Hand-over after my visit to a small maker of sewer survey gear that sells through dealers. Its customers inspect live sewers of 600 mm and more that can't be drained: wheeled crawlers drown there, and boats run aground. They want a twin-screw amphibious inspection robot that swims, crosses sludge and crawls in a dry pipe, films above the water and profiles below it.

- **Volume and cost:** 100 a year. This is a premium product, but the maker is a machining shop with no budget for moulds, and one fitter builds each robot.
- **Access:** it goes down a 600 mm manhole, is no longer than 900 mm without the tether's boot, and weighs under 18 kg complete. Its lifting point takes three times its weight.
- **Travel:** 0.4 m/s in water and wet sludge, and 100 N of pull for the tether. It must stay upright afloat, also when steering.
- **Power:** 25.2 V nominal, to suit their chargers, and one hour at a mean of 170 W. The crew changes the pack at the manhole without tools or opening the electronics.
- **View:** endless all round; in tilt from 10 degrees below the horizon ahead, over the top, through at least 150 degrees. The picture mustn't drift when the robot shakes.
- **Environment:** IP68, grit and rags, 0 to 20 °C. Crews charge the electronics' housing to 0.5 bar before a job and watch its pressure.
- **Tether:** their 7 mm cable has two pairs and an M12 plug. Its fixing takes 500 N astern and 300 N upward or sideways. The reel's stop button must stop the screws even if the software hangs.
- **Sonar:** theirs is 62 mm across and 119 mm long, with three M4 threads on a 38 mm circle and a moulded lead at the rear. It must lie under water at the bow and take a 200 N knock on its nose.
- **Repair:** dealers must be able to exchange a complete screw without cutting a cable.

## Design

**Floating, and fitting the pipe**

The screws are also the floats, so weight and drum volume come first. I budget 15.7 kg with the sonar and check flotation at 16. Two plain cylinders, 132 mm across and 597 long, hold 16.3 litres. Tapered ends take some away; flights, noses, tails and sonar give more back, and I estimate 18.2 litres. A 120 mm core would lose about 2.8 litres and no longer hold the hull clear of the water.

The flights stand 15 mm high, which makes each drum 162 mm across. The track is a compromise. At 420 mm the robot would still pass the manhole, 582 mm wide, and be steadier afloat. But in a 600 mm pipe the drums would touch the wall 74 degrees from the bottom, and each would press with 1.8 times the robot's weight. At 300 mm they touch at 43 degrees and press with 0.69 times the weight, so I take 300 mm.

That choice costs stability. I estimate a righting torque of only 1.8 N m at 8 degrees of heel and 1.3 at 15, less than one screw can apply. Opposite-handed screws cancel their torques when driving ahead, but not when steering. An inclinometer therefore cuts back the heeling screw from 4 degrees. Battery and electronics sit high, so I pocket hull, lid and battery box from inside.

**A motor inside each float**

A two-start flight with 180 mm lead at 250 rpm gives 0.75 m/s without slip. In mud I assume 40% efficiency, so 4.5 N m gives 2π × 4.5 × 0.4 / 0.18 = 63 N a screw, or 126 N together. Crawling dry at 16 kg, 0.69 × 157 = 108 N on an 81 mm radius with an assumed friction of 0.47 needs 4.1 N m. I take a bought 150 W, 26:1 planetary gear motor of 4.5 N m, with an 11 N m peak. The 0.4 N m left must turn four shaft seals and cover any error in the friction: both have to be measured, and the gear ratio raised if it falls short.

Motors in the hull would cool better, but belts or chains down the arms would catch rags, and their weight would sit higher. I put the motors inside the drums. Each hangs on a still aluminium tube from a hollow rear shaft, through which its lead leaves. It lies in the drum's front half, for trim.

Heat is the price. A motor loses about 63 W inside a polyethylene shell. Two heat pipes spread it over thirty fins and lead part of it to the shaft and end cup. I estimate 84 °C dry at rated load in 20 °C air; the motor's limit is 100 and the driver cuts back from 90.

The drum is HDPE: light, tough and machinable without a mould. In one piece its bore would be hard to reach, so it is three shells of 199 mm, turned with the flights chased on. Internal rings join them with radial M3 screws in brass inserts. A jam at 11 N m puts 11 / 0.081 / sin 19.5° = 407 N on the crest, so the flight thickens from 4 mm to about 10 at its root. I estimate 20 MPa there, close enough to HDPE's strength to need a test, with the drum warm and so weaker; if it yields, the drivers' current limit must come down.

HDPE also grows by roughly 0.09 mm a kelvin over this length. Two 6806 bearings at the rear take the thrust, at most 2π × 11 / 0.18 = 384 N. The front 6002 slides on its axle, and six dogs carry torque while sliding in the front bulkhead. Two lip seals at each end run on hardened 420 steel behind a greased labyrinth. The bulkhead divides each drum into two sealed chambers.

**Frame, tether and sonar**

Four 6061 arms reach round the drum ends to two 7075 rails under the hull. Bent T6 bar of this thickness would risk cracking, so the arms are milled, 20 × 8 mm. When one corner lands in the 600 mm pipe at three times the weight, 470 N pushes along the arm, 43.5 mm from its middle plane at the front bearing. At the M4 hole that gives 20,400 / 171 = 120 MPa. The end cup's 3.5 mm floor carries the same 20 N m and needs a load test.

A tether held at the hull would load its plug, so an outrigger holds the termination 122 mm astern. An upward 300 N, 92 mm from the thin boom's root, gives 27,600 / 333 = 83 MPa.

The sonar hangs between the noses, its top about 27 mm under the estimated waterline. Two laser-cut struts hold it to the rails, and a sling between the front arms shares a knock.

**A hull that stays charged**

The hull is milled from solid 6061; a welded box would save stock but need machining again after distortion. Half a bar lifts the lid with about 2.4 kN, or 186 N on each of thirteen M3 screws. A relief valve opens at 0.7 bar, where I estimate 107 MPa in the 2.5 mm floor.

A battery inside the hull would mean losing the charge at every change. It gets its own sealed well in the lid, with a blind-mate socket and a hatch on six captive thumb screws. The 25.2 V, 8.4 Ah pack holds 212 Wh, so the hour takes 80% of it.

The handle stands over the middle of the drums. Even taken as a plain 170 mm beam, with its chamfers off, it has 470 × 170 / 4 / 127 = 157 MPa.

**Keeping the picture still**

An open pan-and-tilt head needs two more rotating seals in the sewage. I put a bought zoom camera under a fixed acrylic dome instead, with a slip ring for endless pan. Both axes use a NEMA 8 stepper and a single-start worm. Its lead angle is 3.6 degrees, a slope of 0.063, below the roughly 0.1 of greased brass on aluminium, so it locks at rest.

At 30 and 45 degrees a second I estimate that the steppers leave 0.15 N m in pan over 0.07 of felt drag, and 0.09 in tilt over 0.02 of drag. Accelerating the head takes about 0.005, and the camera's imbalance 0.01. The drag keeps the head still within a backlash of 0.08 mm at the teeth: 0.11 degrees in pan, 0.18 in tilt.

**Wiring, building and repair**

The tether's second pair runs through the reel's button and holds the drive relays without the controller. A watchdog drops them too. Each drive has its own fuse and driver; drivers and modem lie on the hull's floor, which cools them.

The fitter builds each float as a unit and tests both chambers. The hull gets wings, windows and rails first, followed by camera head, drivers, boards and lid. The floats come next, then sonar, tether anchor and battery. To exchange a float, a dealer unplugs the motor lead at the transom, frees the rope bridle, and removes eight lap screws and the sling's screw.

**Against the brief**

The model that follows lacks the wheels in the crests, the floats on the wings and the thrusters that I call for below. All hold up its release.

- Manhole and length: met as modelled, hanging bow up from a rope bridle round the front arms; width and length are to be checked again with the wing floats and thrusters. The robot is 462 mm wide and 330 high, fits a circle of about 465, and is 770 long.
- Mass: 15.7 kg as modelled, to be weighed with the wheels, wing floats and thrusters. The limit leaves 2.3 kg for them, but flotation is checked only at 16 kg: at 18 the 18.2 litres would be all but under water.
- Lifting point: to be tested. The handle has 157 MPa by calculation, but lid, screws and bridle need a lift at 470 N, or at more if these additions take the robot past 16 kg.
- Speed: to be tested. 0.4 m/s allows 47% slip.
- Dry pipe: missed on a smooth wall, to be tested on a rough one. Friction may take 4.1 of the 4.5 N m, and a smooth wall gives the flights little to push against: their crests slide round on it, so friction acts across the pipe and not along it. The crests need small free wheels that roll along the flight and grip across it, in flights made thicker to hold them; size, spacing and the flights' strength have to be tried on one drum, also with grit and rags.
- Pull: to be tested in sludge, where 126 N rests on the assumed efficiency. Missed afloat: the flights push water back at 0.75 m/s at most, so a screw gives roughly 1,000 × π × (0.081² − 0.066²) × 0.75² = 4 N. Stern thrusters must supply the rest; their size and current have to be worked out.
- Upright afloat: missed by shape alone, to be tested with the inclinometer. A wholly flooded motor chamber would still capsize the robot. Leak probes only warn. The wings need closed-cell foam floats out over the drums and down to the water beside them, sized to carry the added weight and to keep the robot upright with one motor chamber full. The manhole leaves room for them, but a 600 mm pipe leaves less: at the waterline's height its wall is 276 mm from the robot's middle and the flights reach 219, so floats and clearances must share 57 mm a side. Within that, the righting torque must be worked out again at the new width and weight.
- Voltage: met, 7 × 3.6 = 25.2 V. One hour at 170 W: met by calculation with a new pack at 20 °C, but to be tested at 0 °C, where a lithium pack gives less and only a fifth is in reserve. Both drives at rated load take 440 W, which empties the pack in under half an hour.
- Battery change: met, by hand and with the hull closed.
- View: met in travel. Tilt goes from 12 degrees below the horizon to 168 above it. The dome ring hides the centre of the picture beyond 161, so 173 degrees are useful. The handle's bar crosses the picture astern and hides its centre near 130 degrees. Half a turn of the pan looks past it; the buyer must say whether that will do, or the handle has to fold.
- Steady picture: to be tested on the drag.
- IP68, grit, rags, 0.5 bar and motor heat at 20 °C: to be tested, IP68 at a depth and time to be agreed with the buyer. A pressure sensor warns if the hull's charge falls.
- Tether: to be tested in all three directions. Upward, the boom has 83 MPa by calculation.
- Stop button: met by the wired loop.
- Sonar: fits the mount's three M4 screws on 38 mm; depth to be checked afloat, the 200 N knock to be tested.
- Float exchange: met as modelled, by the plug at the transom; the wing floats must leave the screw its way out.
- Cost: not costed; parts and the fitter's hours have to be priced before release. No part needs a mould. The many milled parts suit 100 a year, but would be the first thing to change at higher volume.

design.py (build123d, millimetres) builds the pieces and their assembly, and ends with product, the parts list, where each made piece names the folder of its shop programs. Its other words: bodies: what moves as one, the first standing still; joins: how the copies of a body hold; joints: a tree, each at 0 in the pose drawn; couples: gears, screws, belts and cables; cables: drawn only; order: each copy with the way it comes from, and how far; show: about six seconds of the product at work; yearly: how many are made in a year; spec: the ratings, loads, sizes and flows of such a product; drives: what moves each axis; tools: tool points with their payload. Part 1 of 4:

FILE: design.py
"""Twin-screw amphibious sewer inspection robot. The bow points to -y, the robot's left is +x, the pan axis is x = y = 0."""

import math
from functools import cache

from build123d import *


SIDES = (1, -1)  # left, right
BASE = (Align.CENTER, Align.CENTER, Align.MIN)
HANGING = (Align.CENTER, Align.CENTER, Align.MAX)


def sin(degrees):
    return math.sin(math.radians(degrees))


def cos(degrees):
    return math.cos(math.radians(degrees))


def tan(degrees):
    return math.tan(math.radians(degrees))


def ring_of(radius, count, z=0, first=0):
    return [Rot(0, 0, first + 360 * k / count) * Pos(radius, 0, z) for k in range(count)]


def facing(origin, normal, x_dir=None):
    """A place whose z points out of the work, against the screw or tool that comes in."""
    return Plane(origin=origin, x_dir=x_dir, z_dir=normal).location


def radial(radius, angle, z):
    return Rot(0, 0, angle) * facing((radius, 0, z), (1, 0, 0), (0, 1, 0))


def sunk(places, depth):
    return [place * Pos(0, 0, -depth) for place in places]


def flipped(places, depth=0):
    return [place * Pos(0, 0, -depth) * Rot(180, 0, 0) for place in places]


def on(frames, places):
    return [frame * place for frame in frames for place in places]


# ---------------------------------------------------------------- Standard sizes
PITCH = {2: 0.4, 2.5: 0.45, 3: 0.5, 4: 0.7, 5: 0.8, 6: 1, 8: 1.25, 10: 1.5, 12: 1, 16: 1.5, 17: 1, 20: 1, 24: 1.5}
CLEARANCE = {2: 2.4, 2.5: 2.9, 3: 3.4, 4: 4.5, 5: 5.5}
CAP_HEAD = {2: 3.8, 2.5: 4.5, 3: 5.5, 4: 7, 5: 8.5}  # ISO 4762
SUNK_HEAD = 2.24  # ISO 10642: head diameter over thread diameter
DRILL_POINT = 0.3  # 118 degrees: length of the point over the diameter
CORD, GROOVE_W, GROOVE_DEPTH = 2, 2.7, 1.55  # static O-rings, squeezed 22 %
PLAY = 0.1  # of spigots and pockets, a side
BEARING_GRIP, PIN_GRIP, RUBBER_GRIP = 0.01, 0.02, 0.3  # on the diameter: K7 seats, dowel pins, seals and bushes
HUB_GRIP = 0.02  # N7 seats in the aluminium hubs, tight up to 60 C

# ---------------------------------------------------------------- Screws. A drum's z runs along its axis
# With sonar and foam-filled noses and tails the drums displace 18.2 litres, and all that is sealed 24.5. At 16 kg, with its centre of gravity at z = 136, the robot floats
# 0.8 degrees down by the bow, with its hull 30 mm clear. It rights itself with 1.8 N m at 8 degrees of heel, 1.3 at 15 and 3 at 50; the inclinometer keeps the screws' net torque under that
TRACK, DRUM_Y = 300, 77  # between the two axes; midway between the end cups
CREST_R, CORE_R, FLIGHT_T, LEAD, STARTS = 81, 66, 4, 180, 2
FLANK, BLEND_W, BLEND_WEIGHT = 11, 6.5, 1.8  # a flight thickens toward its root and blends into the core. Jammed at 11 N m, with 410 N on its crest, its root has 20 MPa
SHELL_L, END_FLOAT = 199, 3  # a drum is three shells; its gap to the end cup is so much wider in front, where it grows
SPAN = 3 * SHELL_L + END_FLOAT
SHELL_WALL = 3
CREST_TAPER, CORE_TAPER = 100, 120  # from the seam to where crest and core begin to fall
CREST_END_R, CORE_END_R = 56.5, 56
HAND = {1: -1, -1: 1}  # the left drum is left-handed
DRUM_TURN = {1: 0, -1: 113}  # of the middle crest from the top
SEAM_ROW, SEAM_ANGLE = 11, 45  # radial screws from the seam, and from the flights
SEAM_SCREWS = [radial(CORE_R, SEAM_ANGLE + 90 * k, SEAM_ROW) for k in range(4)]
SHELL_BORE_R = CORE_R - SHELL_WALL
LAND_R, LAND_ZS, LAND_RAMP = SHELL_BORE_R - 1, (17, 24), 3  # the O-rings seal on a land, so they pass the screw holes untouched
SEAM_CORD, SEAM_GROOVE_Z, SEAM_GROOVE_W, SEAM_GROOVE_DEPTH = 3, 18, 4, 2.3
SEAM_INSERT_D, SEAM_INSERT_L, SEAM_INSERT_HOLE = 4, 5, 5.5
END_WALL, HUB_R, HUB_L, HUB_FLANGE_R, HUB_FLANGE_T = 15, 37, 10, 50, 4
HUB_SCREWS = ring_of(43.5, 6)
INSERT_D, INSERT_L, INSERT_HOLE = 6, 7, 8.5
HUB_GROOVE_Z, TURNED_GROOVE_W = -8.3, 2.65
TEST_PORT, TEST_PLUG_D, TEST_PLUG_SINK = Rot(0, 0, 150) * Pos(32.5, 0), 6.5, 3  # each chamber is tested for leaks and drained here
BULKHEAD_HALF, BULKHEAD_STEP_Z, BULKHEAD_BORE_R, BULKHEAD_RIM_R = 24, 14, 54.5, 56.5
BULKHEAD_WEB_Z, BULKHEAD_WELL_R, BULKHEAD_WELL_WALL, BULKHEAD_PAD_R, BULKHEAD_PAD_L = -20, 26.5, 3, 23.5, 28

# Drive, from the drum's end face with z outward
MOTOR_D, MOTOR_L, GEARHEAD_L, MOTOR_Z = 42, 134, 56, -485
MOTOR_SHAFT_D, MOTOR_SHAFT_L, MOTOR_PILOT_D, MOTOR_PILOT_L = 12, 25, 28, 2.5
MOTOR_SCREWS = ring_of(17.5, 4)
DRIVE_SOCKET_D, DRIVE_SOCKET_L, DRIVE_PLUG_D, DRIVE_PLUG_L = 12, 10, 14, 34  # M12 x 1, on the motor's back; the plug is locked by hand before the motor goes into its carrier
PROBE_D, PROBE_L, PROBE_R = 4, 8, 5.3  # the leak probe on the plug's back
KEY, KEY_L, KEY_DEPTH, KEY_Z, KEYWAY_W, KEYWAY_DEPTH = 4, 16, 2.5, 15.5, 4.02, 1.8  # DIN 6885 A 4 x 4 x 16
COUPLING_R, COUPLING_T, COUPLING_HUB_R, COUPLING_L = 21, 5, 12, 18
COUPLING_SCREW = radial(COUPLING_HUB_R, 0, 6.5 - COUPLING_L)
DOG_D, DOG_L, DOG_POINT, DOG_HOLE_D, DOG_FUNNEL_D, DOGS = 8, 22, 3.5, 8.3, 17, ring_of(16, 6)
DOG_GAP = 2.5  # between coupling and bulkhead; it opens by 3 mm when the drum is 40 K warmer
WELL_FLOOR_Z = 2 * SHELL_L + MOTOR_Z - MOTOR_SHAFT_L - DOG_GAP  # from the front seam
# A gear motor loses 63 W at its rated load, and 55 W at the 4.1 N m that crawling in a dry 600 mm pipe takes. Two heat pipes spread this over a stack of fins,
# from which the stirred air takes it to the shell (1.25 K/W), and lead the rest to the hollow shaft and the end cup (5 K/W dry, 1.1 wet).
# At 20 C outside the motor reaches 76 C crawling dry, and at its rated load 84 C dry or 57 C afloat. Motor, shaft's head and neck are fitted with thermal paste
PIPE_D, PIPE_L, PIPE_R, PIPE_HOLE_D, PIPE_LOBE_R = 8, 370, 26.5, 8.1, 5.5
PIPES = ring_of(PIPE_R, 2, first=90)
CARRIER_Z, CARRIER_R, CARRIER_BORE_R, CARRIER_LOBE_L, CARRIER_WALL = MOTOR_Z + MOTOR_L + 3, 23, MOTOR_D / 2 + 0.05, 62, 5
CARRIER_TIP_R, CAP_T, LEAD_WAY_R = 11.5, 3, 10
FIN, FIN_T, FIN_PITCH, FIN_COUNT, FIN_HOLE_D, FIN_Z = (62, 68, 26), 0.2, 8, 30, 34, -322  # the stack passes through the hub's opening
CAP_SCREWS = [Rot(0, 0, pipe + side * 18) * Pos(25, 0, CARRIER_Z + CAP_T) for pipe in (90, 270) for side in SIDES]
SHAFT_R, SHAFT_SHOULDER_R, SHAFT_HEAD_R, SHAFT_HEAD_ZS, SHAFT_GROOVE_Z = 15, 16, 17, (-40, -63), -2  # the circlip's lugs pass over the shoulder
TUBE_R, TUBE_WALL, TUBE_LAP, TUBE_ZS = 16, 1, 16, (SHAFT_HEAD_ZS[1], CARRIER_Z + CAP_T)
TUBE_SCREWS = [radial(TUBE_R, 45 + 90 * k, z) for z in (TUBE_ZS[0] - TUBE_LAP / 2, TUBE_ZS[1] + TUBE_LAP / 2) for k in range(4)]
TUBE_VENT_D, TUBE_VENTS = 6, [radial(TUBE_R, angle, FIN_Z + 1.5 * FIN_PITCH) for angle in (0, 180)]  # let the drum's air reach the leak probe
GLAND_THREAD, GLAND_SEAT_D, GLAND_SEAT, GLAND_WEB_D, GLAND_WEB = 10, 14.5, 16, 8, 23  # depths in the shaft's end, where a stuffing gland seals the round lead at any angle
GLAND_SEAL_L, GLAND_SQUEEZE, GLAND_WASHER_T, GLAND_SCREW_L = 8, 1, 1, 10
REAR_BEARING, REAR_BEARING_Z, REAR_HUB_R, REAR_HUB_Z = (30, 42, 7), -16.5, 25, -38.5  # 6806, two
REAR_SEAL = (35, 45, 7)  # two, with grease between
FRONT_BEARING, FRONT_BEARING_Z, FRONT_HUB_R, FRONT_HUB_Z = (15, 32, 9), -25, 19.5, -37  # 6002
FRONT_SEAL = (20, 35, 7)  # two, with grease between
REAR_CLIP = (44.5, 1.75, 1.85, 4.1, 5.9, 7.1)  # DIN 472 42: groove diameter, thickness, groove width, ring width, height of the lugs, gap
FRONT_CLIP = (33.7, 1.2, 1.3, 3.2, 5.4, 6.6)  # DIN 472 32
CLIP_HOLE_D = 2.5
CLIP_SHIM, CLIP_RELIEF_R, CLIP_RELIEF_W = (41.8, 37, 2), 14.5, 4  # a shim keeps the rear clip's lugs off the bearing's inner ring; they run 1.85 clear in a groove of the shaft
SEAL_SINK = 1
MAZE_RS, MAZE_Z, MAZE_GAP, MAZE_DEPTH = (25, 27.5), -5.5, 0.5, 8.5  # the cup's collar runs in a greased groove of the hub and keeps grit and rags off the seals
COLLAR_R, COLLAR_Z, TRACK_Z, JOURNAL_Z = 16.5, 2, -21.5, -41  # leave the drum 6 mm to grow and 2.5 to shrink: from -5 to 80 C, at 0.094 mm a kelvin
FRONT_WELL_R, FRONT_FLOOR_Z, FRONT_WELL_WALL = 8.5, -44.5, 2  # takes the journal's end
NECK_R, NECK_FLATS, NECK_THREAD, NECK_RELIEF_D, NECK_END = 14, 25, 24, 21.6, 23  # holds a shaft in its cup
AXLE_NUT = (NECK_THREAD, 32, 7)  # DIN 80705
AXLE_HOLLOW_D, AXLE_HOLLOW_Z, AXLE_BORE_D, AXLE_BORE_Z = 18, 5, 11, -35  # lighten the stub axle

# End cups, nose and tail, from the drum's end face with z outward and x along the arm
CUP_Z, CUP_FLOOR_Z, CUP_RIM_Z, CUP_R, CUP_BORE_R, CUP_BOSS_R = 3.5, 7, 18, 48.5, 46, 19
CONE_SCREWS = [radial(CUP_R, angle, 13) for angle in (40, 80, 180, 280, 320)]
CONE_SPIGOT_L, CONE_BORE_R, CONE_FLOOR_R, NOSE_BELLY, TAIL_BELLY = 10, 38, 12, (31, 31), (30, 22)
NOSE_L, NOSE_TIP_R, NOSE_SLOPE, NOSE_WALL = 63, 24, 7, 6.5
TAIL_L, TAIL_TIP_R, TAIL_SLOPE, TAIL_WALL = 38, 56, 3, 4
TAIL_SLOT_W, TAIL_SLOT_R = 11, 8  # for the motor's lead

# Arms and rails
ARM_LEAN, ARM_W, ARM_T, ARM_TIP = 45, 20, 8, 22
ARM_FACE_Z = CUP_FLOOR_Z + ARM_T
FOAM_SEAT_Z = ARM_FACE_Z + AXLE_NUT[2] - CUP_RIM_Z  # the foam rests on the axle nut, and clears neck and boss
FOAM_RECESS = ((0, FOAM_SEAT_Z + 2), (NECK_THREAD / 2 + 0.5, FOAM_SEAT_Z + 2), (NECK_THREAD / 2 + 0.5, FOAM_SEAT_Z), (CUP_BOSS_R + 0.5, FOAM_SEAT_Z), (CUP_BOSS_R + 0.5, -CONE_SPIGOT_L))
LAP_R, LAP_Z, KNEE_Z, KNEE_R = 101, -62, -17, 10  # the lap's face from the drum's axis; its start; the first bend
LAP_SEAT = 3.5  # left under the screws' heads
LAP_SCREWS = [facing((LAP_R + LAP_SEAT, across, z), (1, 0, 0)) for z in (-56, -35.5) for across in (-4.7, 4.7)]
ARM_SCREWS = [Pos(r, 0, CUP_Z) * Rot(180, 0, 0) for r in (33, 42.5)]
RAIL, RAIL_X, RAIL_L, RAIL_CHAMFER, RAIL_EDGE, RAIL_TOE = 15, 78.5, 558, 4, 0.5, 1
RAIL_Z = CREST_R + TRACK / 2 - RAIL_X
RAIL_TOP = RAIL_Z + RAIL / 2
RAIL_SCREW_X, RAIL_SCREW_YS, RAIL_SCREW_SINK = 77, (-92, -32, 32, 92), 6  # from the drums' middle
RAIL_HOLE_YS = (-205, -163, 163, 205)  # for the sonar struts, and spares
RAIL_SLOT_W, RAIL_SLOT_DEPTH, RAIL_SLOTS = 8, 11, ((0, 50), (62, 46), (128, 56), (184, 30))  # lighten it from below: middle, length
STRUT_Y = DRUM_Y + RAIL_HOLE_YS[0]

# ---------------------------------------------------------------- Hull, with z = 0 at its rim
DECK_Z = 221
HULL_X, BOW_Y, BOW_X, BOW_ANGLE, HULL_H, HULL_CHAMFER = 85, -78, 34, 40, 67, 3.5
STERN_Y, STERN_X = 268, 62
SIDE_WALL, END_WALL_T, FLOOR_T = 7, 12, 2.5
FLOOR_Z = FLOOR_T - HULL_H
LEDGE_X, LEDGE_Z, SILL_Z = 69, -47, -58  # pads for rail screws and tray, and the sill between them
SILL_BAYS = ((-8, 38), (52, 102), (125, 162), (195, 256))  # along y
BAY_D, BAY_WALL = 32, 2.5  # bays are slots, left and right, that undercut the walls between their threads and so lower the centre of gravity
BAY_X, BAY_TOP, BILGE_ZS = HULL_X - BAY_WALL - BAY_D / 2, -11.5, (FLOOR_Z + 0.5, -50)
HULL_BAYS = {  # heights: ends of the slots
    (LEDGE_Z, BAY_TOP): [((BAY_X, 26), (BAY_X, 197)), ((64, -28), (BAY_X, -25.5))],
    (SILL_Z, LEDGE_Z): [((BAY_X, start + BAY_D / 2), (BAY_X, end - BAY_D / 2 - 1)) for start, end in SILL_BAYS],
    BILGE_ZS: [((0, -56.5), (26, -56.5)), ((26, -56.5), (44, -41.5))]}
PAN_BOSSES, PAN_BOSS_D, PAN_BOSS_Z = [(side * x, y) for side in SIDES for x, y in ((47, -18), (36, 33))], 10, -56
SONAR_PORT, SONAR_PORT_D = facing((50, 15, -HULL_H), (0, 0, -1), (0, -1, 0)), 16.2
RELIEF_PORT = facing((-HULL_X, 110, -29), (-1, 0, 0), (0, 1, 0))  # its valve opens at 0.7 bar, where the floor has 107 MPa
SCREW_EDGE = 3.5  # lid screws from the edge


def on_bow_corner(side, along, inside=0):
    return side * (BOW_X + along * cos(BOW_ANGLE) - inside * sin(BOW_ANGLE)), BOW_Y + along * sin(BOW_ANGLE) + inside * cos(BOW_ANGLE)


LID_SCREWS = [  # x points out through the notch
    *[Pos(side * (HULL_X - SCREW_EDGE), y) * Rot(0, 0, 90 - 90 * side) for side in SIDES for y in range(0, 241, 60)],
    *[Pos(*on_bow_corner(side, 13, SCREW_EDGE)) * Rot(0, 0, -90 + side * BOW_ANGLE) for side in SIDES],
    Pos(0, STERN_Y - SCREW_EDGE) * Rot(0, 0, 90),
]
LAMP_LEAN = 28  # of the two corner emitters from upright
CORNER_PORTS = [facing((*on_bow_corner(side, 27), -27.5), (side * sin(BOW_ANGLE), -cos(BOW_ANGLE), 0), (0, 0, 1)) * Rot(0, 0, -side * LAMP_LEAN) for side in SIDES]
CORNER_A, CORNER_B, CORNER_WINDOWS = 25.5, 17, [Pos(-9, 0), Pos(9, 0)]
CORNER_SCREWS = [Pos(21, 0), Pos(0, 12.5), Pos(-21, 0), Pos(0, -12.5)]


def on_stern(x, z):
    return facing((x, STERN_Y, z), (0, 1, 0), (-1, 0, 0))


ROUND_PORTS = [facing((0, BOW_Y, -37), (0, -1, 0), (1, 0, 0)), on_stern(-36, -22)]  # bow camera; rear lamp
PORT_R, PORT_SCREWS = 18.5, ring_of(13.5, 3, first=90)
BEZEL_T, BEZEL_SEAT = 3.5, 2.5
GLASS_D, GLASS_T, BULLET_D, PORT_CORD, PORT_SQUEEZED = 16, 3, 11, 1.5, 1.15
GLASS_Z = BEZEL_T + GLASS_T
GLASS_SEAT = GLASS_Z + 0.2  # the O-ring holds the glass against the bezel and off the metal
WINDOWS = [*on(CORNER_PORTS, CORNER_WINDOWS), *ROUND_PORTS]
MOTOR_PORTS = [on_stern(side * 48, -51) for side in SIDES]
TETHER_PORT, SWITCH_PORT, VALVE_PORT = on_stern(0, -25), on_stern(28, -22), on_stern(50, -24)
STERN_THREADS = {16: [*MOTOR_PORTS, TETHER_PORT], 12: [SWITCH_PORT], 8: [VALVE_PORT]}
ANCHOR_Z, ANCHOR_W, ANCHOR_H, ANCHOR_FOOT_W, ANCHOR_FOOT_T = -51, 28, 24, 54, 8
ANCHOR_L, ANCHOR_ROOT_L, ANCHOR_HEAD_L, ANCHOR_HEAD_Z, ANCHOR_EYE_Z, ANCHOR_BEVEL = 122, 30, 28, 19, 5, 4
ANCHOR_BOOM_Z, ANCHOR_SLOT, ANCHOR_THREAD, ANCHOR_CORE = -2, 9, 18, 22
ANCHOR_SCREWS = [facing((side * 21, ANCHOR_FOOT_T, z), (0, 1, 0)) for side in SIDES for z in (-6.5, 6.5)]

# ---------------------------------------------------------------- Wings, from the hull's side and rim
WING_Y, WING_L, WING_W, WING_H, WING_FLAT, WING_DROP = 110, 272, 54, 53, 29, 9
POD_L, WING_T, WEB_T, POD_FILLET = 31, 4, 3, 6.5
SCALLOP_X, SCALLOP_R, SCALLOP_ANGLE = 7, 85, 34
ARCH_HALF, ARCH_Z = 95, -13
POD_PORT = facing((WING_FLAT, -WING_L / 2, -WING_H / 2), (0, -1, 0), (1, 0, 0))
POD_R, POD_SCREWS, POD_GLASS_D, POD_LED_D, POD_LED_L = 23, ring_of(19.5, 3, first=90), 32, 27, 12
WING_SEATS = [facing((0, end * (WING_L / 2 - 20), -WING_H / 2), (-1, 0, 0), (0, 0, 1)) for end in (-1, 1)]
WING_SEAL_D, LAMP_WAY_D, LAMP_WAY_Y = 28, 5, -111
WING_SCREW_LEAN, WING_SCREW_GRIP, WING_THREAD = 20, 5.8, 11.5  # the screws lean so that a straight driver passes over the far rim
WING_MOUTH_D, WING_MOUTH_L = 11, 4  # lets the countersink start square in the wall
WING_SCREWS = [Pos(end * 9.5, 0) * Rot(0, WING_SCREW_LEAN, 0) for end in SIDES]
WING_PIN_D, WING_PIN_L, WING_PIN_OUT, WING_PIN_YS = 3, 8, 3, (-122, 122)
POD_ROOM_D = 20  # behind the lamp, for its leads to bend in
POD_WALL, POD_POCKET_X, POD_POCKETS = 2, 15.5, ((52, -10.5), (36, -5))  # lighten the rear pod under its sloping top: outer edge, ceiling

# ---------------------------------------------------------------- Lid and what stands on it
LID_T, NOTCH_W, NOTCH_Z = 16, 6.5, 3
SPIGOT_H, SPIGOT_T, SPIGOT_GROOVE_Z, DECK_T, LID_STEP_Y, LID_STEP_Z = 8, 3.5, -5.2, 3.5, 62, 5
LID_BAYS = ((126, 40, 83), (147, 133, 197), (46, 215, 251.5))  # thin the deck between its threads: width, from and to along y
RIM_BAYS = {(BAY_WALL, LID_T - DECK_T): [  # between notches, handle and threads
    *[((BAY_X, start), (BAY_X, end)) for start, end in ((-23, -15.5), (15.5, 44.5), (99, 104.5), (144, 164.5))],
    *[((0, y), (x, y)) for x, y in ((23, -57), (10, 90), (10, 243))],
    ((41, -44.5), (BAY_X, -23)), ((50, 94), (BAY_X, 99)), ((56, 224), (BAY_X, 224)), ((50, 230), (58, 245.5))]}
JACK_HOLES = [Pos(side * 45, STERN_Y - END_WALL_T / 2, LID_T) for side in SIDES]  # two M4 screws in them press the lid off its O-ring
RING_R, RING_TOP_R, RING_WALL_H, RING_H = 70, 63.5, 13, 21
DOME_R, DOME_WALL, DOME_LIP_R, DOME_LIP_T = 50, 3, 55, 4
RING_SCREW_R, RING_SEAL_D, DOME_SEAL_D = 60, 129, 103
RING_SCREWS = ring_of(RING_SCREW_R, 6)
RING_POCKET_W, RING_POCKET_DEPTH, RING_POCKET_ANGLES = 7, 17, (8, 52)  # lighten it between the screws
HANDLE_Y, HANDLE_W, HANDLE_T, HANDLE_FOOT_Z, HANDLE_SHOULDER_Z, HANDLE_SLOPE, HANDLE_R = 75, 9, 10, 5, 72, 25, 20
HANDLE_SCREWS, HANDLE_SINK = [facing((side * HULL_X, 0, 10.5), (side, 0, 0)) for side in SIDES], 4.2
BOX_Y, BOX_FLANGE, BOX_FLANGE_H, HATCH_T = 165, (152, 160, 8), 17, 5  # width, length, corner radius
BOX_BODY, BOX_WALL, BOX_DEPTH, BOX_FLOOR, HATCH_RECESS, HATCH_CROWN = (128, 136, 10.5), 2, 27, 2, 7, 9
BOX_RELIEF, BOX_RELIEF_Z, BOX_RELIEF_H = (133, 141, 16), 2.5, 11  # lightens the flange from inside
FLANGE_BAYS = {(BOX_RELIEF_Z, BOX_RELIEF_Z + BOX_RELIEF_H): [((0, -61), (16, -61)), *[((57, end * a), (57, end * b)) for end in SIDES for a, b in ((17, 26), (54, 56.5))]]}
BOX_SEAL, HATCH_SEAL = (132, 140, 12.5), (127, 135, 10)  # inside of the grooves
BOX_SCREWS, BOX_SINK = [Pos(sx * x, sy * y) for x, y in ((72, 40), (30, 76.2)) for sx in SIDES for sy in SIDES], 7
HATCH_SCREWS = [Pos(side * x, y) for side in SIDES for x, y in ((45, -75), (71, 0), (45, 75))]  # captive, turned by hand
HATCH_INSERT_D, HATCH_INSERT_L, FERRULE_D, FERRULE_H = 6, 8, 6.5, 3
BATTERY = (123, 131, 46)  # two layers of seven 21700 cells, five along and two across, which leave a corner for receptacle and protection board
BATTERY_SOCKET, BATTERY_SOCKET_D, BATTERY_SOCKET_FLAT, BATTERY_SOCKET_TAIL = Pos(40, -44, BOX_FLOOR - BOX_DEPTH), 20, 9.2, 13
BOX_VENT = facing((-14, BOX_FLANGE[1] / 2, BOX_RELIEF_Z + BOX_RELIEF_H / 2), (0, 1, 0), (1, 0, 0))  # its valve lets out the gas of a failing cell
FOAM = (100, 60, 4.5)  # holds the pack down, squeezed to 3

# ---------------------------------------------------------------- Sonar, from its rear face with z forward and y up
SONAR_Y, SONAR_Z, SONAR_R, SONAR_CAP_L, SONAR_BODY_L, SONAR_NOSE_L = -218, 66, 31, 19, 72, 28
MOUNT_T, MOUNT_FLAT, MOUNT_BORE_D, MOUNT_SCREWS = 16, 29, 20, ring_of(19, 3, first=270)
MOUNT_SLOT = 9  # the moulded lead is laid in from above
STRUT_T, STRUT_BEND_R, STRUT_BEND_X, STRUT_W, STRUT_TAB_W, STRUT_TAB_X = 3, 3, 70.5, 12, 18, 85
SLING_T, SLING_BAR, SLING_PAD = 8, 5, (11, 20)
LINK, LINK_L, LINK_SINK, LUG_D = Pos(0, -37), 20, 3, 13  # a spacer under the sonar ties mount to sling, so that both take a knock

# ---------------------------------------------------------------- Camera head
# Greased single-start worms lock both axes. Their backlash is 0.11 degrees in pan and 0.18 in tilt.
# At 420 and 375 rpm the hybrid steppers leave 0.15 and 0.09 N m over the drag
MODULE, PAN_TEETH, TILT_TEETH, BACKLASH, GEAR_W = 1, 84, 50, 0.08, 6
WORM_D, WORM_L, WORM_HUB_D, WORM_HUB_L, WORM_BORE = 16, 14, 11, 12, 4.02
WORM_ANGLE = math.degrees(math.asin(MODULE / WORM_D))
FACE_MODULE = MODULE / cos(WORM_ANGLE)
WORM_LEAD, WORM_SCREW = math.pi * FACE_MODULE, radial(WORM_HUB_D / 2, 180, -(WORM_L + WORM_HUB_L) / 2)
PAN_CENTRES, TILT_CENTRES = (WORM_D + FACE_MODULE * PAN_TEETH) / 2, (WORM_D + FACE_MODULE * TILT_TEETH) / 2
PAN_BEARING, PAN_BEARING_Z, PAN_PLATE_T = (25, 37, 7), 10, 3  # 6805; heights from the pan base's underside
PAN_TOP = PAN_BEARING_Z + PAN_BEARING[2]
PAN_SENSOR_R, SLIP_RING_D, SLIP_RING_SCREWS = 32, 12.5, ring_of(9.5, 3, first=90)
PAN_DRAG = (42, 30, 6)  # a felt ring, squeezed to 5 under the wheel's hub
STEPPER, STEPPER_L, STEPPER_PILOT_D, STEPPER_PILOT_L, STEPPER_THREAD, STEPPER_SHAFT_D, STEPPER_SHAFT_L = 20, 28, 15, 1.5, 2.5, 4, 15  # NEMA 8
STEPPER_FRONT, STEPPER_REAR, STEPPER_WIRE, STEPPER_TAIL = 5, 6, 0.9, 12  # its end caps; its leads, and how far they stand out
STEPPER_SCREWS, STEPPER_LEADS = [Pos(sx * 8, sy * 8) for sx in SIDES for sy in SIDES], Pos(0, -STEPPER / 2, 0.6 * STEPPER_REAR - STEPPER_L)
STEPPER_Z, STEPPER_LUG, STEPPER_LUG_T, STEPPER_PLAY = -23, 22, 3, 0.03  # from the worm's middle; the lug's bore sets the centre distance
PAN_WORM = facing((0, PAN_CENTRES, PAN_TOP - GEAR_W / 2), (1, 0, 0), (0, -1, 0))  # x points to the wheel
CAMERA, TILT_POSE = (32, 56, 40), 20  # width, length, height; degrees above the horizon
TILT_Z, TILT_RANGE = DECK_Z + LID_T + RING_H, (-12, 168)
CAMERA_RISE, LENS_RISE, LENS_D = 8, 16, 23  # over the tilt axis, so that the lens looks over dome ring and hatch, and its wide view down to 28 degrees
LENS = facing((-CAMERA[1] / 2 - 6, LENS_RISE, 0), (-1, 0, 0))
TILT_H = TILT_Z - DECK_Z - PAN_BOSS_Z - PAN_TOP  # over the pan wheel
TILT_BEARING, TILT_WORM_ANGLE = (8, 16, 5), 25  # 688; the worm lies so far behind the plumb line
CHEEK_FOOT_X, CHEEK_BOSS_X, CHEEK_WEB_X, CHEEK_X, CHEEK_FOOT, CHEEK_TOP, CHEEK_BOSS_R = 17, 19, 22, 25, (40, 9), 28, 11
CHEEK_SCREWS, DRIVER_WAY_D, CHEEK_HOLE, CHEEK_HOLE_D = [(21, -14), (21, 14)], 7.5, Pos(0, -48, CHEEK_WEB_X), 9  # a cheek's z runs along the tilt axis, its y upward
DRIVE_WEB_X, DRIVE_BOSS_R, DRIVE_RECESS_D = 20, 15, 26  # the drive cheek's web lies on its inner side, which leaves room for the motor
STOP_R, STOP_D, STOP_L, STOP_ANGLE, TILT_SENSOR_R, TILT_SENSOR_ANGLE = 17.5, 2.5, 16, -90, 19, -170
TRUNNION_R, TRUNNION_T, TRUNNION_FLAT, TRUNNION_SCREWS = 12, 2, 3.6, ring_of(9, 3, CAMERA[0] / 2 + 2, 90)
TILT_WHEEL_X, TILT_WHEEL_W, TILT_HUB_D = 28.5, 5, 11.8
TILT_WORM = Rot(0, 0, TILT_WORM_ANGLE) * facing((0, -TILT_CENTRES, TILT_WHEEL_X + TILT_WHEEL_W / 2), (1, 0, 0), (0, 1, 0))
DRAG_SHIM, WAVE_WASHER = (18, 12, 0.5), (18, 12.2, 0.2)  # a wave washer between two shims drags on the wheel's collar and preloads the bearing
WAVE_FREE, WAVE_H = 1.1, 0.8  # its free and its fitted height
TILT_COLLAR_L = TILT_WHEEL_X - CHEEK_X - 2 * DRAG_SHIM[2] - WAVE_H
TILT_HUB_L = TILT_WHEEL_X - CHEEK_BOSS_X - TILT_BEARING[2]  # its screw clamps the wheel against the bearing's inner ring
SHROUD_R, SHROUD_WALL, SHROUD_SKIRT, SHROUD_SLOT = 45, 1.5, 18, 26
SENSOR_D, SENSOR_L, MAGNET_D, MAGNET_T = 5, 8, 4, 2

# ---------------------------------------------------------------- Tray and boards, from the tray's underside
TRAY_Y, TRAY, TRAY_T, STANDOFF_L, BOARD_T = 158, (152, 140), 2, 6, 1.6
TRAY_SCREWS = [Pos(side * 72.5, y) for side in SIDES for y in (-40, 30)]
FULL_VOLTS = 29.4  # of the charged pack
CONTROL_BOARD, POWER_BOARD, BOARD_EDGE = (-30, 124, 74), (39, 124, 56), 4  # middle along y, width, length
TRAY_RIB = 10  # left round each board's window

# Drivers and modem lie on the hull's floor, which cools them, and are plugged before the tray goes in
DRIVER, DRIVER_PLACES, DRIVER_SCREWS = (50, 64, 13), [Pos(side * 38, 174) for side in SIDES], [Pos(0, end * 37.5) for end in SIDES]
MODEM, MODEM_PLACE, MODEM_SCREWS = (70, 38, 13), Pos(0, 106), [Pos(side * 40.5, 0) for side in SIDES]
UNIT_SCREWS, UNIT_LUG_T = [*on(DRIVER_PLACES, DRIVER_SCREWS), *on([MODEM_PLACE], MODEM_SCREWS)], 2
DRIVER_SOCKETS = {"motor": (-15, 1, 16), "supply": (15, 1, 11), "signal": (15, -1, 9)}  # x, end of the case, width
MODEM_SOCKETS = {"tether": (0, 1, 9), "control": (27, -1, 11), "bow camera": (-27, -1, 9)}


def corner_holes(width, length, edge=BOARD_EDGE):
    return [Pos(sx * (width / 2 - edge), sy * (length / 2 - edge)) for sx in SIDES for sy in SIDES]


STANDOFFS = [Pos(0, y) * hole for y, *size in (CONTROL_BOARD, POWER_BOARD) for hole in corner_holes(*size)]
CONTROL_SOCKETS = {  # on the board
    "pan motor": (0, -30), "slip ring": (-19, -30), "pan home": (13.5, -30), "modem": (27, -30), "left drive": (42, -30), "right drive": (-42, -30),
    "left pod": (55, -19), "left upper": (55, -8), "left lower": (55, 3), "sonar": (55, 17),
    "right pod": (-55, -19), "right upper": (-55, -8), "right lower": (-55, 3), "rear lamp": (-55, 17), "power": (36, 31), "left leak": (47, 31), "right leak": (-47, 31)}
INLET, INLET_WALL, INLET_DEPTH, INLET_PIN_D, INLET_PITCH, PLUG_L = (15.5, 8.1, 18.2), 0.8, 8, 3.5, 7.2, 15  # XT60: width, height, length; what stays outside of the plug with its hood
INLET_LEG_D, INLET_LEG_L, INLET_LEG_Z = 2.5, 3, -16.25
OUTLET_PLUG_L = 12  # XT30
POWER_SOCKETS = {  # battery and drives are plugged from astern, over the board's edge, with 28 mm free
    "battery": (0, (POWER_BOARD[2] - INLET[2]) / 2), "left drive": (46, 26), "right drive": (-46, 26), "switch": (47, -22), "stop": (-47, -22), "control": (35, -22)}


# ================================================================ Sketches and holes
def outline(*corners):
    """A polygon in XY. A corner's third number is its radius."""
    with BuildSketch() as flat:
        Polygon(*[corner[:2] for corner in corners], align=None)
        for corner in corners:
            if len(corner) > 2:
                fillet(flat.vertices().sort_by_distance((*corner[:2], 0))[0], corner[2])
    return flat.sketch


def half_section(*corners):
    """A turned piece's section in XZ, from corners (r, z). A corner's third number is its chamfer."""
    points = []
    for before, corner, after in zip((corners[-1], *corners), corners, (*corners[1:], corners[0])):
        here = Vector(*corner[:2])
        points += [here + (Vector(*near[:2]) - here).normalized() * corner[2] for near in (before, after)] if len(corner) > 2 else [here]
    return Plane.XZ * outline(*[(p.X, p.Y) for p in points])


def rounded(width, length, radius, grow=0):
    with BuildSketch() as flat:
        RectangleRounded(width + 2 * grow, length + 2 * grow, radius + grow)
    return flat.sketch


def band(inside, width):
    """A closed strip round a sketch."""
    with BuildSketch() as flat:
        add(inside)
        offset(amount=width)
        add(inside, mode=Mode.SUBTRACT)
    return flat.sketch


def disc(diameter):
    with BuildSketch() as flat:
        Circle(diameter / 2)
    return flat.sketch


def bays(slots):
    with BuildSketch() as flat:
        for ends in slots:
            for side in SIDES:
                start, end = [Vector(side * x, y) for x, y in ends]
                SlotCenterPoint((start + end) / 2, end, BAY_D)
    return flat.sketch


def grooved(radius, z, depth=GROOVE_DEPTH, width=TURNED_GROOVE_W):
    """The four corners of a turned groove that begins at z."""
    return (radius, z), (radius - depth, z), (radius - depth, z + width), (radius, z + width)


def mirrored(corners):
    """The same corners on the other side of z = 0, so that they run on into the given ones."""
    return [(r, -z, *rest) for r, z, *rest in reversed(corners)]


def ogive(radius, length, tip_r, slope):
    """Two tangent arcs from (radius, 0), where they lean in by slope, to the tip: the points that they pass through."""
    inward, to_tip = Vector(-cos(slope), -sin(slope)), Vector(-radius, length - tip_r)
    flank_r = (to_tip.length**2 - tip_r**2) / (2 * (to_tip.dot(inward) - tip_r))
    flank_centre, tip_centre = Vector(radius, 0) + inward * flank_r, Vector(0, length - tip_r)
    meet = math.degrees(math.atan((tip_centre.Y - flank_centre.Y) / (tip_centre.X - flank_centre.X)))
    at = lambda centre, r, angle: centre + Vector(cos(angle), sin(angle)) * r
    flank = [at(flank_centre, flank_r, angle) for angle in (slope, (slope + meet) / 2, meet)]
    return flank, [flank[-1], at(tip_centre, tip_r, (meet + 90) / 2), Vector(0, length)]


def drilled_depth(size, thread):
    return thread + 2 * PITCH[size]


class Bore(BasePartObject):
    """A stepped hole down from z = 0 through corners (diameter, depth). It also clears what stands up to `above`."""

    def __init__(self, *steps, above=0):
        points = [(0, 0, above), (steps[0][0] / 2, 0, above), *[(d / 2, 0, -depth) for d, depth in steps], (0, 0, -steps[-1][1])]
        section = Face(Wire.make_polygon(list(dict.fromkeys(points))))
        super().__init__(part=Solid.revolve(section, 360, Axis.Z), mode=Mode.SUBTRACT)


class Drilled(Bore):
    """A blind hole with the drill's point."""

    def __init__(self, diameter, depth, above=0):
        super().__init__((diameter, depth), (0, depth + DRILL_POINT * diameter), above=above)


class Tapped(Bore):
    """A blind thread with its drilled end."""

    def __init__(self, size, thread, above=0):
        core, depth = size - PITCH[size], drilled_depth(size, thread)
        super().__init__((size, thread), (core, thread), (core, depth), (0, depth + DRILL_POINT * core), above=above)


class Countersunk(Bore):
    def __init__(self, size, depth):
        head, hole = SUNK_HEAD * size, CLEARANCE[size]
        super().__init__((head, 0), (hole, (head - hole) / 2), (hole, depth), above=1)


class Counterbored(Bore):
    def __init__(self, size, seat, depth, above=0):
        super().__init__((CAP_HEAD[size] + 0.5, seat), (CLEARANCE[size], seat), (CLEARANCE[size], depth), above=above)


# ================================================================ Drums
def taper(radius, start, end_r, z):
    """The radius, at z from the seam, of an arc that falls from start to the drum's end."""
    fall, run = radius - end_r, SHELL_L - start
    arc = (fall**2 + run**2) / (2 * fall)
    return radius - arc + math.sqrt(arc**2 - max(z - start, 0) ** 2)


def core_at(z):
    return taper(CORE_R, CORE_TAPER, CORE_END_R, z)


def flank(z, side):
    """One side of the flight at z, as (r, z): from the crest's edge to just under the core."""
    edge = z + side * FLIGHT_T / 2
    height = max(taper(CREST_R, CREST_TAPER, CREST_END_R, edge) - core_at(edge), CREST_END_R - CORE_END_R)
    root = edge + side * height * tan(FLANK)
    toe = root + side * BLEND_W
    return Edge.make_bezier((core_at(edge) + height, edge), (core_at(root), root), (core_at(toe) - 0.15, toe), weights=[1, BLEND_WEIGHT, 1])


def flight_section(z):
    with BuildSketch(Plane.XZ) as section:
        with BuildLine():
            flanks = [flank(z, side) for side in SIDES]
            add(flanks)
            for end in (0, 1):
                Line(*[edge @ end for edge in flanks])
        make_face()
    return section.sketch


def flights(hand, start):
    """The flights of a shell that begins at start. A crest crosses +x at z = 0."""
    run_out, spans = 2 * BLEND_W, 24
    stations = [start - run_out + (SHELL_L + 2 * run_out) * k / spans for k in range(spans + 1)]
    with BuildPart() as flight:
        loft([Rot(0, 0, hand * 360 * z / LEAD) * flight_section(z) for z in stations])
        with Locations((0, 0, start)):
            Box(3 * CREST_R, 3 * CREST_R, SHELL_L, align=BASE, mode=Mode.INTERSECT)
    return [Rot(0, 0, 360 * k / STARTS) * flight.part for k in range(STARTS)]


def seam(hand):
    """The rear seam of a middle shell, with x on the crest."""
    return Pos(0, 0, SHELL_L / 2) * Rot(0, 0, hand * 180 * SHELL_L / LEAD)


def middle_screws(hand):
    return on([seam(hand), Rot(180, 0, 0) * seam(hand)], [Pos(0, 0, -2 * SEAM_ROW) * screw for screw in SEAM_SCREWS])


SHELL_MOUTH = ((SHELL_BORE_R + 1, 0), (SHELL_BORE_R, 1), (SHELL_BORE_R, LAND_ZS[0] - LAND_RAMP), (LAND_R, LAND_ZS[0]), (LAND_R, LAND_ZS[1]), (SHELL_BORE_R, LAND_ZS[1] + LAND_RAMP))


def drum_middle(hand):
    half = SHELL_L / 2
    with BuildPart() as shell:
        Cylinder(CORE_R, SHELL_L, rotation=(0, 0, 60))
        add(flights(hand, -half))
        room = half_section((0, -half), *[(r, z - half) for r, z in SHELL_MOUTH], *[(r, half - z) for r, z in reversed(SHELL_MOUTH)], (0, half))
        revolve(room, Axis.Z, mode=Mode.SUBTRACT)
        with Locations(*middle_screws(hand)):
            Countersunk(3, SHELL_WALL + 1)
    return shell.part


def tapering(radius, start, end_r):
    """A section that is straight from the seam to start and then falls in an arc to the drum's end."""
    with BuildSketch(Plane.XZ) as section:
        with BuildLine():
            Polyline((end_r, SHELL_L), (0, SHELL_L), (0, 0), (radius, 0), (radius, start))
            TangentArc((radius, start), (end_r, SHELL_L), tangent=(0, 1))
        make_face()
    return section.sketch


SHELL_WAIST = ((SHELL_BORE_R, CORE_TAPER + 5), (LAND_R, CORE_TAPER + 25), (SHELL_BORE_R - 3, CORE_TAPER + 44))  # the bore follows the falling core


def drum_end(hand):
    floor, seat = SHELL_L - END_WALL, SHELL_L - HUB_FLANGE_T
    with BuildPart() as shell:
        revolve(tapering(CORE_R, CORE_TAPER, CORE_END_R), Axis.Z)
        add(flights(hand, 0))
        room = half_section((0, 0), *SHELL_MOUTH, *SHELL_WAIST, (SHELL_BORE_R - 6.5, floor), (HUB_R, floor), (HUB_R, seat, 1),
                            (HUB_FLANGE_R + 0.3, seat), (HUB_FLANGE_R + 0.3, SHELL_L), (0, SHELL_L))
        revolve(room, Axis.Z, mode=Mode.SUBTRACT)
        with Locations(*on([Pos(0, 0, seat)], HUB_SCREWS)):
            Bore((INSERT_D, INSERT_HOLE))
        with Locations(*SEAM_SCREWS):
            Countersunk(3, SHELL_WALL + 1)
    return shell.part


def make_left_drum_middle():
    return drum_middle(HAND[1])


def make_right_drum_middle():
    return drum_middle(HAND[-1])


def make_left_drum_end():
    return drum_end(HAND[1])


def make_right_drum_end():
    return drum_end(HAND[-1])


BULKHEAD_HOLES = on([Pos(0, 0, 0), Pos(0, 0, -2 * SEAM_ROW)], sunk(SEAM_SCREWS, SHELL_WALL + PLAY))


def seam_spigot():
    """The outside of what joins two shells, with an O-ring groove for each."""
    r = LAND_R - PLAY
    half = (SHELL_BORE_R - PLAY, BULKHEAD_STEP_Z, 0.5), (r, BULKHEAD_STEP_Z), *grooved(r, SEAM_GROOVE_Z, SEAM_GROOVE_DEPTH - PLAY, SEAM_GROOVE_W), (r, BULKHEAD_HALF, 0.8)
    return *mirrored(half), *half


BULKHEAD_MOUTH = ((BULKHEAD_RIM_R, BULKHEAD_HALF), (BULKHEAD_RIM_R, BULKHEAD_STEP_Z + 1), (BULKHEAD_BORE_R, BULKHEAD_STEP_Z + 1, 0.5))
PAD_END_Z, DOG_HOLES = WELL_FLOOR_Z - BULKHEAD_PAD_L, sunk(DOGS, -WELL_FLOOR_Z)


def make_bulkhead():
    """Joins the shells at the front seam and shuts the front chamber off from the drive. Funnels that run into each other lead the coupling's dogs into its pad."""
    outside, shoulder = BULKHEAD_WELL_R + BULKHEAD_WELL_WALL, WELL_FLOOR_Z - 5
    with BuildPart() as bulkhead:
        section = half_section((0, PAD_END_Z), (BULKHEAD_PAD_R, PAD_END_Z, 1), (BULKHEAD_PAD_R, shoulder), (outside, shoulder, 1), (outside, -BULKHEAD_HALF), *seam_spigot(), *BULKHEAD_MOUTH,
                               (BULKHEAD_BORE_R, BULKHEAD_WEB_Z), (BULKHEAD_WELL_R, BULKHEAD_WEB_Z, 2), (BULKHEAD_WELL_R, WELL_FLOOR_Z), (0, WELL_FLOOR_Z))
        revolve(section, Axis.Z)
        with Locations(*BULKHEAD_HOLES):
            Drilled(SEAM_INSERT_D, SEAM_INSERT_HOLE, above=0.5)
        with Locations(*DOG_HOLES):
            Bore((DOG_FUNNEL_D, 0), (DOG_HOLE_D, (DOG_FUNNEL_D - DOG_HOLE_D) / 2))
            Drilled(DOG_HOLE_D, DOG_L)
    return bulkhead.part


def make_seam_ring():
    """Joins the shells at the rear seam and lets the drive through."""
    with BuildPart() as ring:
        revolve(half_section(*mirrored(BULKHEAD_MOUTH), *seam_spigot(), *BULKHEAD_MOUTH), Axis.Z)
        with Locations(*BULKHEAD_HOLES):
            Drilled(SEAM_INSERT_D, SEAM_INSERT_HOLE, above=0.5)
    return ring.part


def make_coupling():
    """Is fixed on the motor's shaft, whose end is z = 0. Six pointed dogs find the bulkhead's holes and slide in them; at 11 N m they press with 1.6 MPa."""
    bore = MOTOR_SHAFT_D / 2
    with BuildPart() as coupling:
        section = half_section((bore, 0), (bore, -COUPLING_L, 0.5), (COUPLING_HUB_R, -COUPLING_L, 0.5), (COUPLING_HUB_R, -COUPLING_T), (COUPLING_R, -COUPLING_T, 0.5), (COUPLING_R, 0))
        revolve(section, Axis.Z)
        with Locations(*DOGS):
            Cylinder(DOG_D / 2, DOG_L, align=BASE)
        chamfer(coupling.edges().group_by(Axis.Z)[-1], DOG_POINT)
        Box(bore + KEYWAY_DEPTH, KEYWAY_W, COUPLING_L, align=(Align.MIN, Align.CENTER, Align.MAX), mode=Mode.SUBTRACT)  # DIN 6885 keyway
        with Locations(COUPLING_SCREW):
            Bore((4, COUPLING_HUB_R - bore), above=0.5)  # M4
    return coupling.part


MAZE_GROOVE_RS = (MAZE_RS[0] - MAZE_GAP, MAZE_RS[1] + MAZE_GAP)


def hub_outside(body_r, end):
    """Body, spigot with its O-ring groove, flange, and the groove for the cup's collar, from the inner end outward."""
    r, (inner, outer) = HUB_R - PLAY, MAZE_GROOVE_RS
    return ((body_r, end, 1), (body_r, -HUB_L), (r, -HUB_L, 0.6), *grooved(r, HUB_GROOVE_Z, GROOVE_DEPTH - PLAY), (r, -HUB_FLANGE_T),
            (HUB_FLANGE_R, -HUB_FLANGE_T, 0.5), (HUB_FLANGE_R, 0, 0.5), (outer, 0), (outer, -MAZE_DEPTH), (inner, -MAZE_DEPTH), (inner, 0))


def seal_seat(size):
    """From the hub's face inward: the lead-in and the plain H8 bore of DIN 3760, for two seals."""
    r = size[1] / 2
    return (r + SEAL_SINK * tan(20), 0), (r, -SEAL_SINK), (r, -SEAL_SINK - 2 * size[2])


def hub(section):
    with BuildPart() as body:
        revolve(section, Axis.Z)
        with Locations(*HUB_SCREWS):
            Countersunk(5, HUB_FLANGE_T)
        with Locations(TEST_PORT):
            Bore((TEST_PLUG_D, TEST_PLUG_SINK), (3, TEST_PLUG_SINK), (3, HUB_L))  # M3
    return body.part


SHOULDER_Z = REAR_BEARING_Z - 2 * REAR_BEARING[2]
REAR_CLIP_Z = SHOULDER_Z - CLIP_SHIM[2]
CLIP_RELIEF_Z = REAR_CLIP_Z + 0.5 - CLIP_RELIEF_W


def make_rear_hub():
    seat, shoulder, seal_end = (REAR_BEARING[1] - HUB_GRIP) / 2, 19.5, -SEAL_SINK - 2 * REAR_SEAL[2]
    return hub(half_section(*hub_outside(REAR_HUB_R, REAR_HUB_Z), *seal_seat(REAR_SEAL), (shoulder, seal_end), (shoulder, REAR_BEARING_Z), (seat, REAR_BEARING_Z),
                            *grooved(seat, REAR_CLIP_Z, seat - REAR_CLIP[0] / 2, -REAR_CLIP[2]), (seat, REAR_HUB_Z, 0.8)))


def make_front_hub():
    seat, floor, seal_end = (FRONT_BEARING[1] - HUB_GRIP) / 2, FRONT_BEARING_Z - FRONT_BEARING[2], -SEAL_SINK - 2 * FRONT_SEAL[2]
    well, end = FRONT_WELL_R + FRONT_WELL_WALL, FRONT_FLOOR_Z - FRONT_WELL_WALL
    return hub(half_section((0, end), (well, end, 1), (well, FRONT_HUB_Z), *hub_outside(FRONT_HUB_R, FRONT_HUB_Z), *seal_seat(FRONT_SEAL), (seat, seal_end, 0.5),
                            *grooved(seat, FRONT_BEARING_Z + FRONT_CLIP[2], seat - FRONT_CLIP[0] / 2, -FRONT_CLIP[2]), (seat, floor), (14.5, floor), (14.5, floor - 1),
                            (FRONT_WELL_R, floor - 1), (FRONT_WELL_R, FRONT_FLOOR_Z), (0, FRONT_FLOOR_Z)))


NECK_Z, NECK_TOP = CUP_Z - 0.5, ARM_FACE_Z - 2.5
NECK = ((NECK_R - 0.03, NECK_TOP, 0.5), (NECK_RELIEF_D / 2, NECK_TOP), (NECK_RELIEF_D / 2, ARM_FACE_Z), (NECK_THREAD / 2, ARM_FACE_Z), (NECK_THREAD / 2, NECK_END, 1))


def neck_flats(start):
    with BuildSketch(Plane.XY.offset(start)) as flats:
        Rectangle(3 * NECK_R, 3 * NECK_R)
        Rectangle(3 * NECK_R, NECK_FLATS - 0.06, mode=Mode.SUBTRACT)
    return flats.sketch

def lobed(radius, tip_r):
    """A round with a lobe for each heat pipe, joined to it by tangents."""
    centre = PIPE_R + PIPE_LOBE_R - tip_r
    lean = math.degrees(math.asin((radius - tip_r) / centre))
    root, tip = (radius * cos(lean), radius * sin(lean)), (tip_r * cos(lean), centre + tip_r * sin(lean))
    with BuildSketch() as plan:
        with BuildLine():
            for side in SIDES:
                ThreePointArc((side * root[0], -root[1]), (side * radius, 0), (side * root[0], root[1]))
                ThreePointArc((-tip[0], side * tip[1]), (0, side * (PIPE_R + PIPE_LOBE_R)), (tip[0], side * tip[1]))
                for end in SIDES:
                    Line((side * root[0], end * root[1]), (side * tip[0], end * tip[1]))
        make_face()
        with Locations(*PIPES):
            Circle(PIPE_HOLE_D / 2, mode=Mode.SUBTRACT)
    return plan.sketch


SHAFT_END, TUBE_SPIGOT_R = TUBE_ZS[0] - TUBE_LAP, TUBE_R - TUBE_WALL - PLAY
SHAFT_HOLES, CAP_HOLES = [sunk(screws, TUBE_WALL + PLAY) for screws in (TUBE_SCREWS[:4], TUBE_SCREWS[4:])]
SHAFT_PORT = Pos(0, 0, NECK_END)


def make_hollow_shaft():
    """Stands still and carries the rear bearings, the torque tube and the gland of the motor's lead. Its head takes the heat from the pipes."""
    journal = SHAFT_R - 0.01
    with BuildPart() as shaft:
        section = half_section((0, SHAFT_END), (TUBE_SPIGOT_R, SHAFT_END, 0.8), (TUBE_SPIGOT_R, SHAFT_HEAD_ZS[0]), (SHAFT_SHOULDER_R, SHAFT_HEAD_ZS[0]),
                               *grooved(SHAFT_SHOULDER_R, CLIP_RELIEF_Z, SHAFT_SHOULDER_R - CLIP_RELIEF_R, CLIP_RELIEF_W), (SHAFT_SHOULDER_R, SHOULDER_Z),
                               (journal, SHOULDER_Z), *grooved(journal, SHAFT_GROOVE_Z), (journal, NECK_Z, 0.5), (NECK[0][0], NECK_Z), *NECK, (0, NECK_END))
        revolve(section, Axis.Z)
        extrude(Pos(0, 0, SHAFT_HEAD_ZS[1]) * lobed(SHAFT_HEAD_R, PIPE_LOBE_R), amount=SHAFT_HEAD_ZS[0] - SHAFT_HEAD_ZS[1], dir=(0, 0, 1))
        extrude(neck_flats(NECK_Z), amount=NECK_TOP - NECK_Z, mode=Mode.SUBTRACT)
        with Locations(SHAFT_PORT):
            Bore((16, GLAND_THREAD), (GLAND_SEAT_D, GLAND_THREAD), (GLAND_SEAT_D, GLAND_SEAT), (GLAND_WEB_D, GLAND_SEAT), (GLAND_WEB_D, GLAND_WEB),
                 (2 * LEAD_WAY_R, GLAND_WEB), (2 * LEAD_WAY_R, NECK_END - SHAFT_END))  # M16 x 1.5
        with Locations(*SHAFT_HOLES):
            Bore((4, TUBE_SPIGOT_R - LEAD_WAY_R + 1))  # M4
    return shaft.part


def make_wear_sleeve():
    """The hard track of the rear seals. The axle nut clamps it, through the cup, against the bearings' inner rings."""
    track = REAR_SEAL[0] / 2
    with BuildPart() as sleeve:
        section = half_section((SHAFT_R, REAR_BEARING_Z + 1.5), (SHAFT_R + 0.5, REAR_BEARING_Z), (track, REAR_BEARING_Z, 0.5), (track, CUP_Z - 2.5), (track - 1, CUP_Z), (SHAFT_R, CUP_Z))
        revolve(section, Axis.Z)
    return sleeve.part


def make_torque_tube():
    """Holds the motor still in the front half of the drum, where its weight leaves the robot level in the water."""
    with BuildPart() as tube:
        with BuildSketch(Plane.XY.offset(TUBE_ZS[1])):
            Circle(TUBE_R)
            Circle(TUBE_R - TUBE_WALL, mode=Mode.SUBTRACT)
        extrude(amount=TUBE_ZS[0] - TUBE_ZS[1])
        with Locations(*TUBE_SCREWS):
            Bore((CLEARANCE[4], TUBE_WALL + 1))
        with Locations(*TUBE_VENTS):
            Bore((TUBE_VENT_D, TUBE_WALL + 1))
    return tube.part


def make_fin_stack():
    """Plates on the heat pipes. A flange on each side locks a plate to the next."""
    width, length, corner = FIN
    with BuildPart() as plate:
        with BuildSketch():
            RectangleRounded(*FIN)
            Circle(FIN_HOLE_D / 2, mode=Mode.SUBTRACT)
            with Locations(*PIPES):
                Circle(PIPE_HOLE_D / 2, mode=Mode.SUBTRACT)
        extrude(amount=FIN_T)
    with BuildPart() as stack:
        with Locations(*[(0, 0, k * FIN_PITCH) for k in range(FIN_COUNT)]):
            add(plate.part)
        with Locations(*[(side * (width - FIN_T) / 2, 0) for side in SIDES]):
            Box(FIN_T, length - 2 * corner, (FIN_COUNT - 1) * FIN_PITCH, align=BASE)
    return stack.part


def make_carrier_cap():
    pilot, top = CARRIER_BORE_R - 0.05, TUBE_ZS[1] + TUBE_LAP
    with BuildPart() as cap:
        revolve(half_section((0, CARRIER_Z - 2), (pilot, CARRIER_Z - 2, 0.5), (pilot, CARRIER_Z), (TUBE_SPIGOT_R, CARRIER_Z), (TUBE_SPIGOT_R, top, 0.8), (0, top)), Axis.Z)
        extrude(Pos(0, 0, CARRIER_Z) * lobed(CARRIER_R, CARRIER_TIP_R), amount=CAP_T, dir=(0, 0, 1))
        with Locations((0, 0, top)):
            Bore((2 * LEAD_WAY_R + 1, 0), (2 * LEAD_WAY_R, 0.5), (2 * LEAD_WAY_R, top - CARRIER_Z + 2))
        with Locations(*CAP_SCREWS):
            Bore((CLEARANCE[3], CAP_T))
        with Locations(*CAP_HOLES):
            Bore((4, TUBE_SPIGOT_R - LEAD_WAY_R + 1))  # M4
    return cap.part


def make_stub_axle():
    """Its journal slides in the front bearing, so that the drum can grow. The seals run on its hardened track."""
    journal, track = FRONT_BEARING[0] / 2 - 0.01, FRONT_SEAL[0] / 2
    with BuildPart() as axle:
        section = half_section((0, JOURNAL_Z), (journal, JOURNAL_Z, 1), (journal, TRACK_Z), (track, TRACK_Z, 1), (track, COLLAR_Z), (COLLAR_R, COLLAR_Z, 0.3), (COLLAR_R, CUP_Z, 0.3),
                               (NECK[0][0], CUP_Z), *NECK, (AXLE_HOLLOW_D / 2, NECK_END), (AXLE_HOLLOW_D / 2, AXLE_HOLLOW_Z), (0, AXLE_HOLLOW_Z))
        revolve(section, Axis.Z)
        extrude(neck_flats(CUP_Z), amount=NECK_TOP - CUP_Z, mode=Mode.SUBTRACT)
        with Locations((0, 0, AXLE_HOLLOW_Z)):
            Drilled(AXLE_BORE_D, AXLE_HOLLOW_Z - AXLE_BORE_Z)
    return axle.part


CARRIER_END = MOTOR_Z - CARRIER_WALL
CARRIER_SCREWS = flipped(MOTOR_SCREWS, -CARRIER_END)
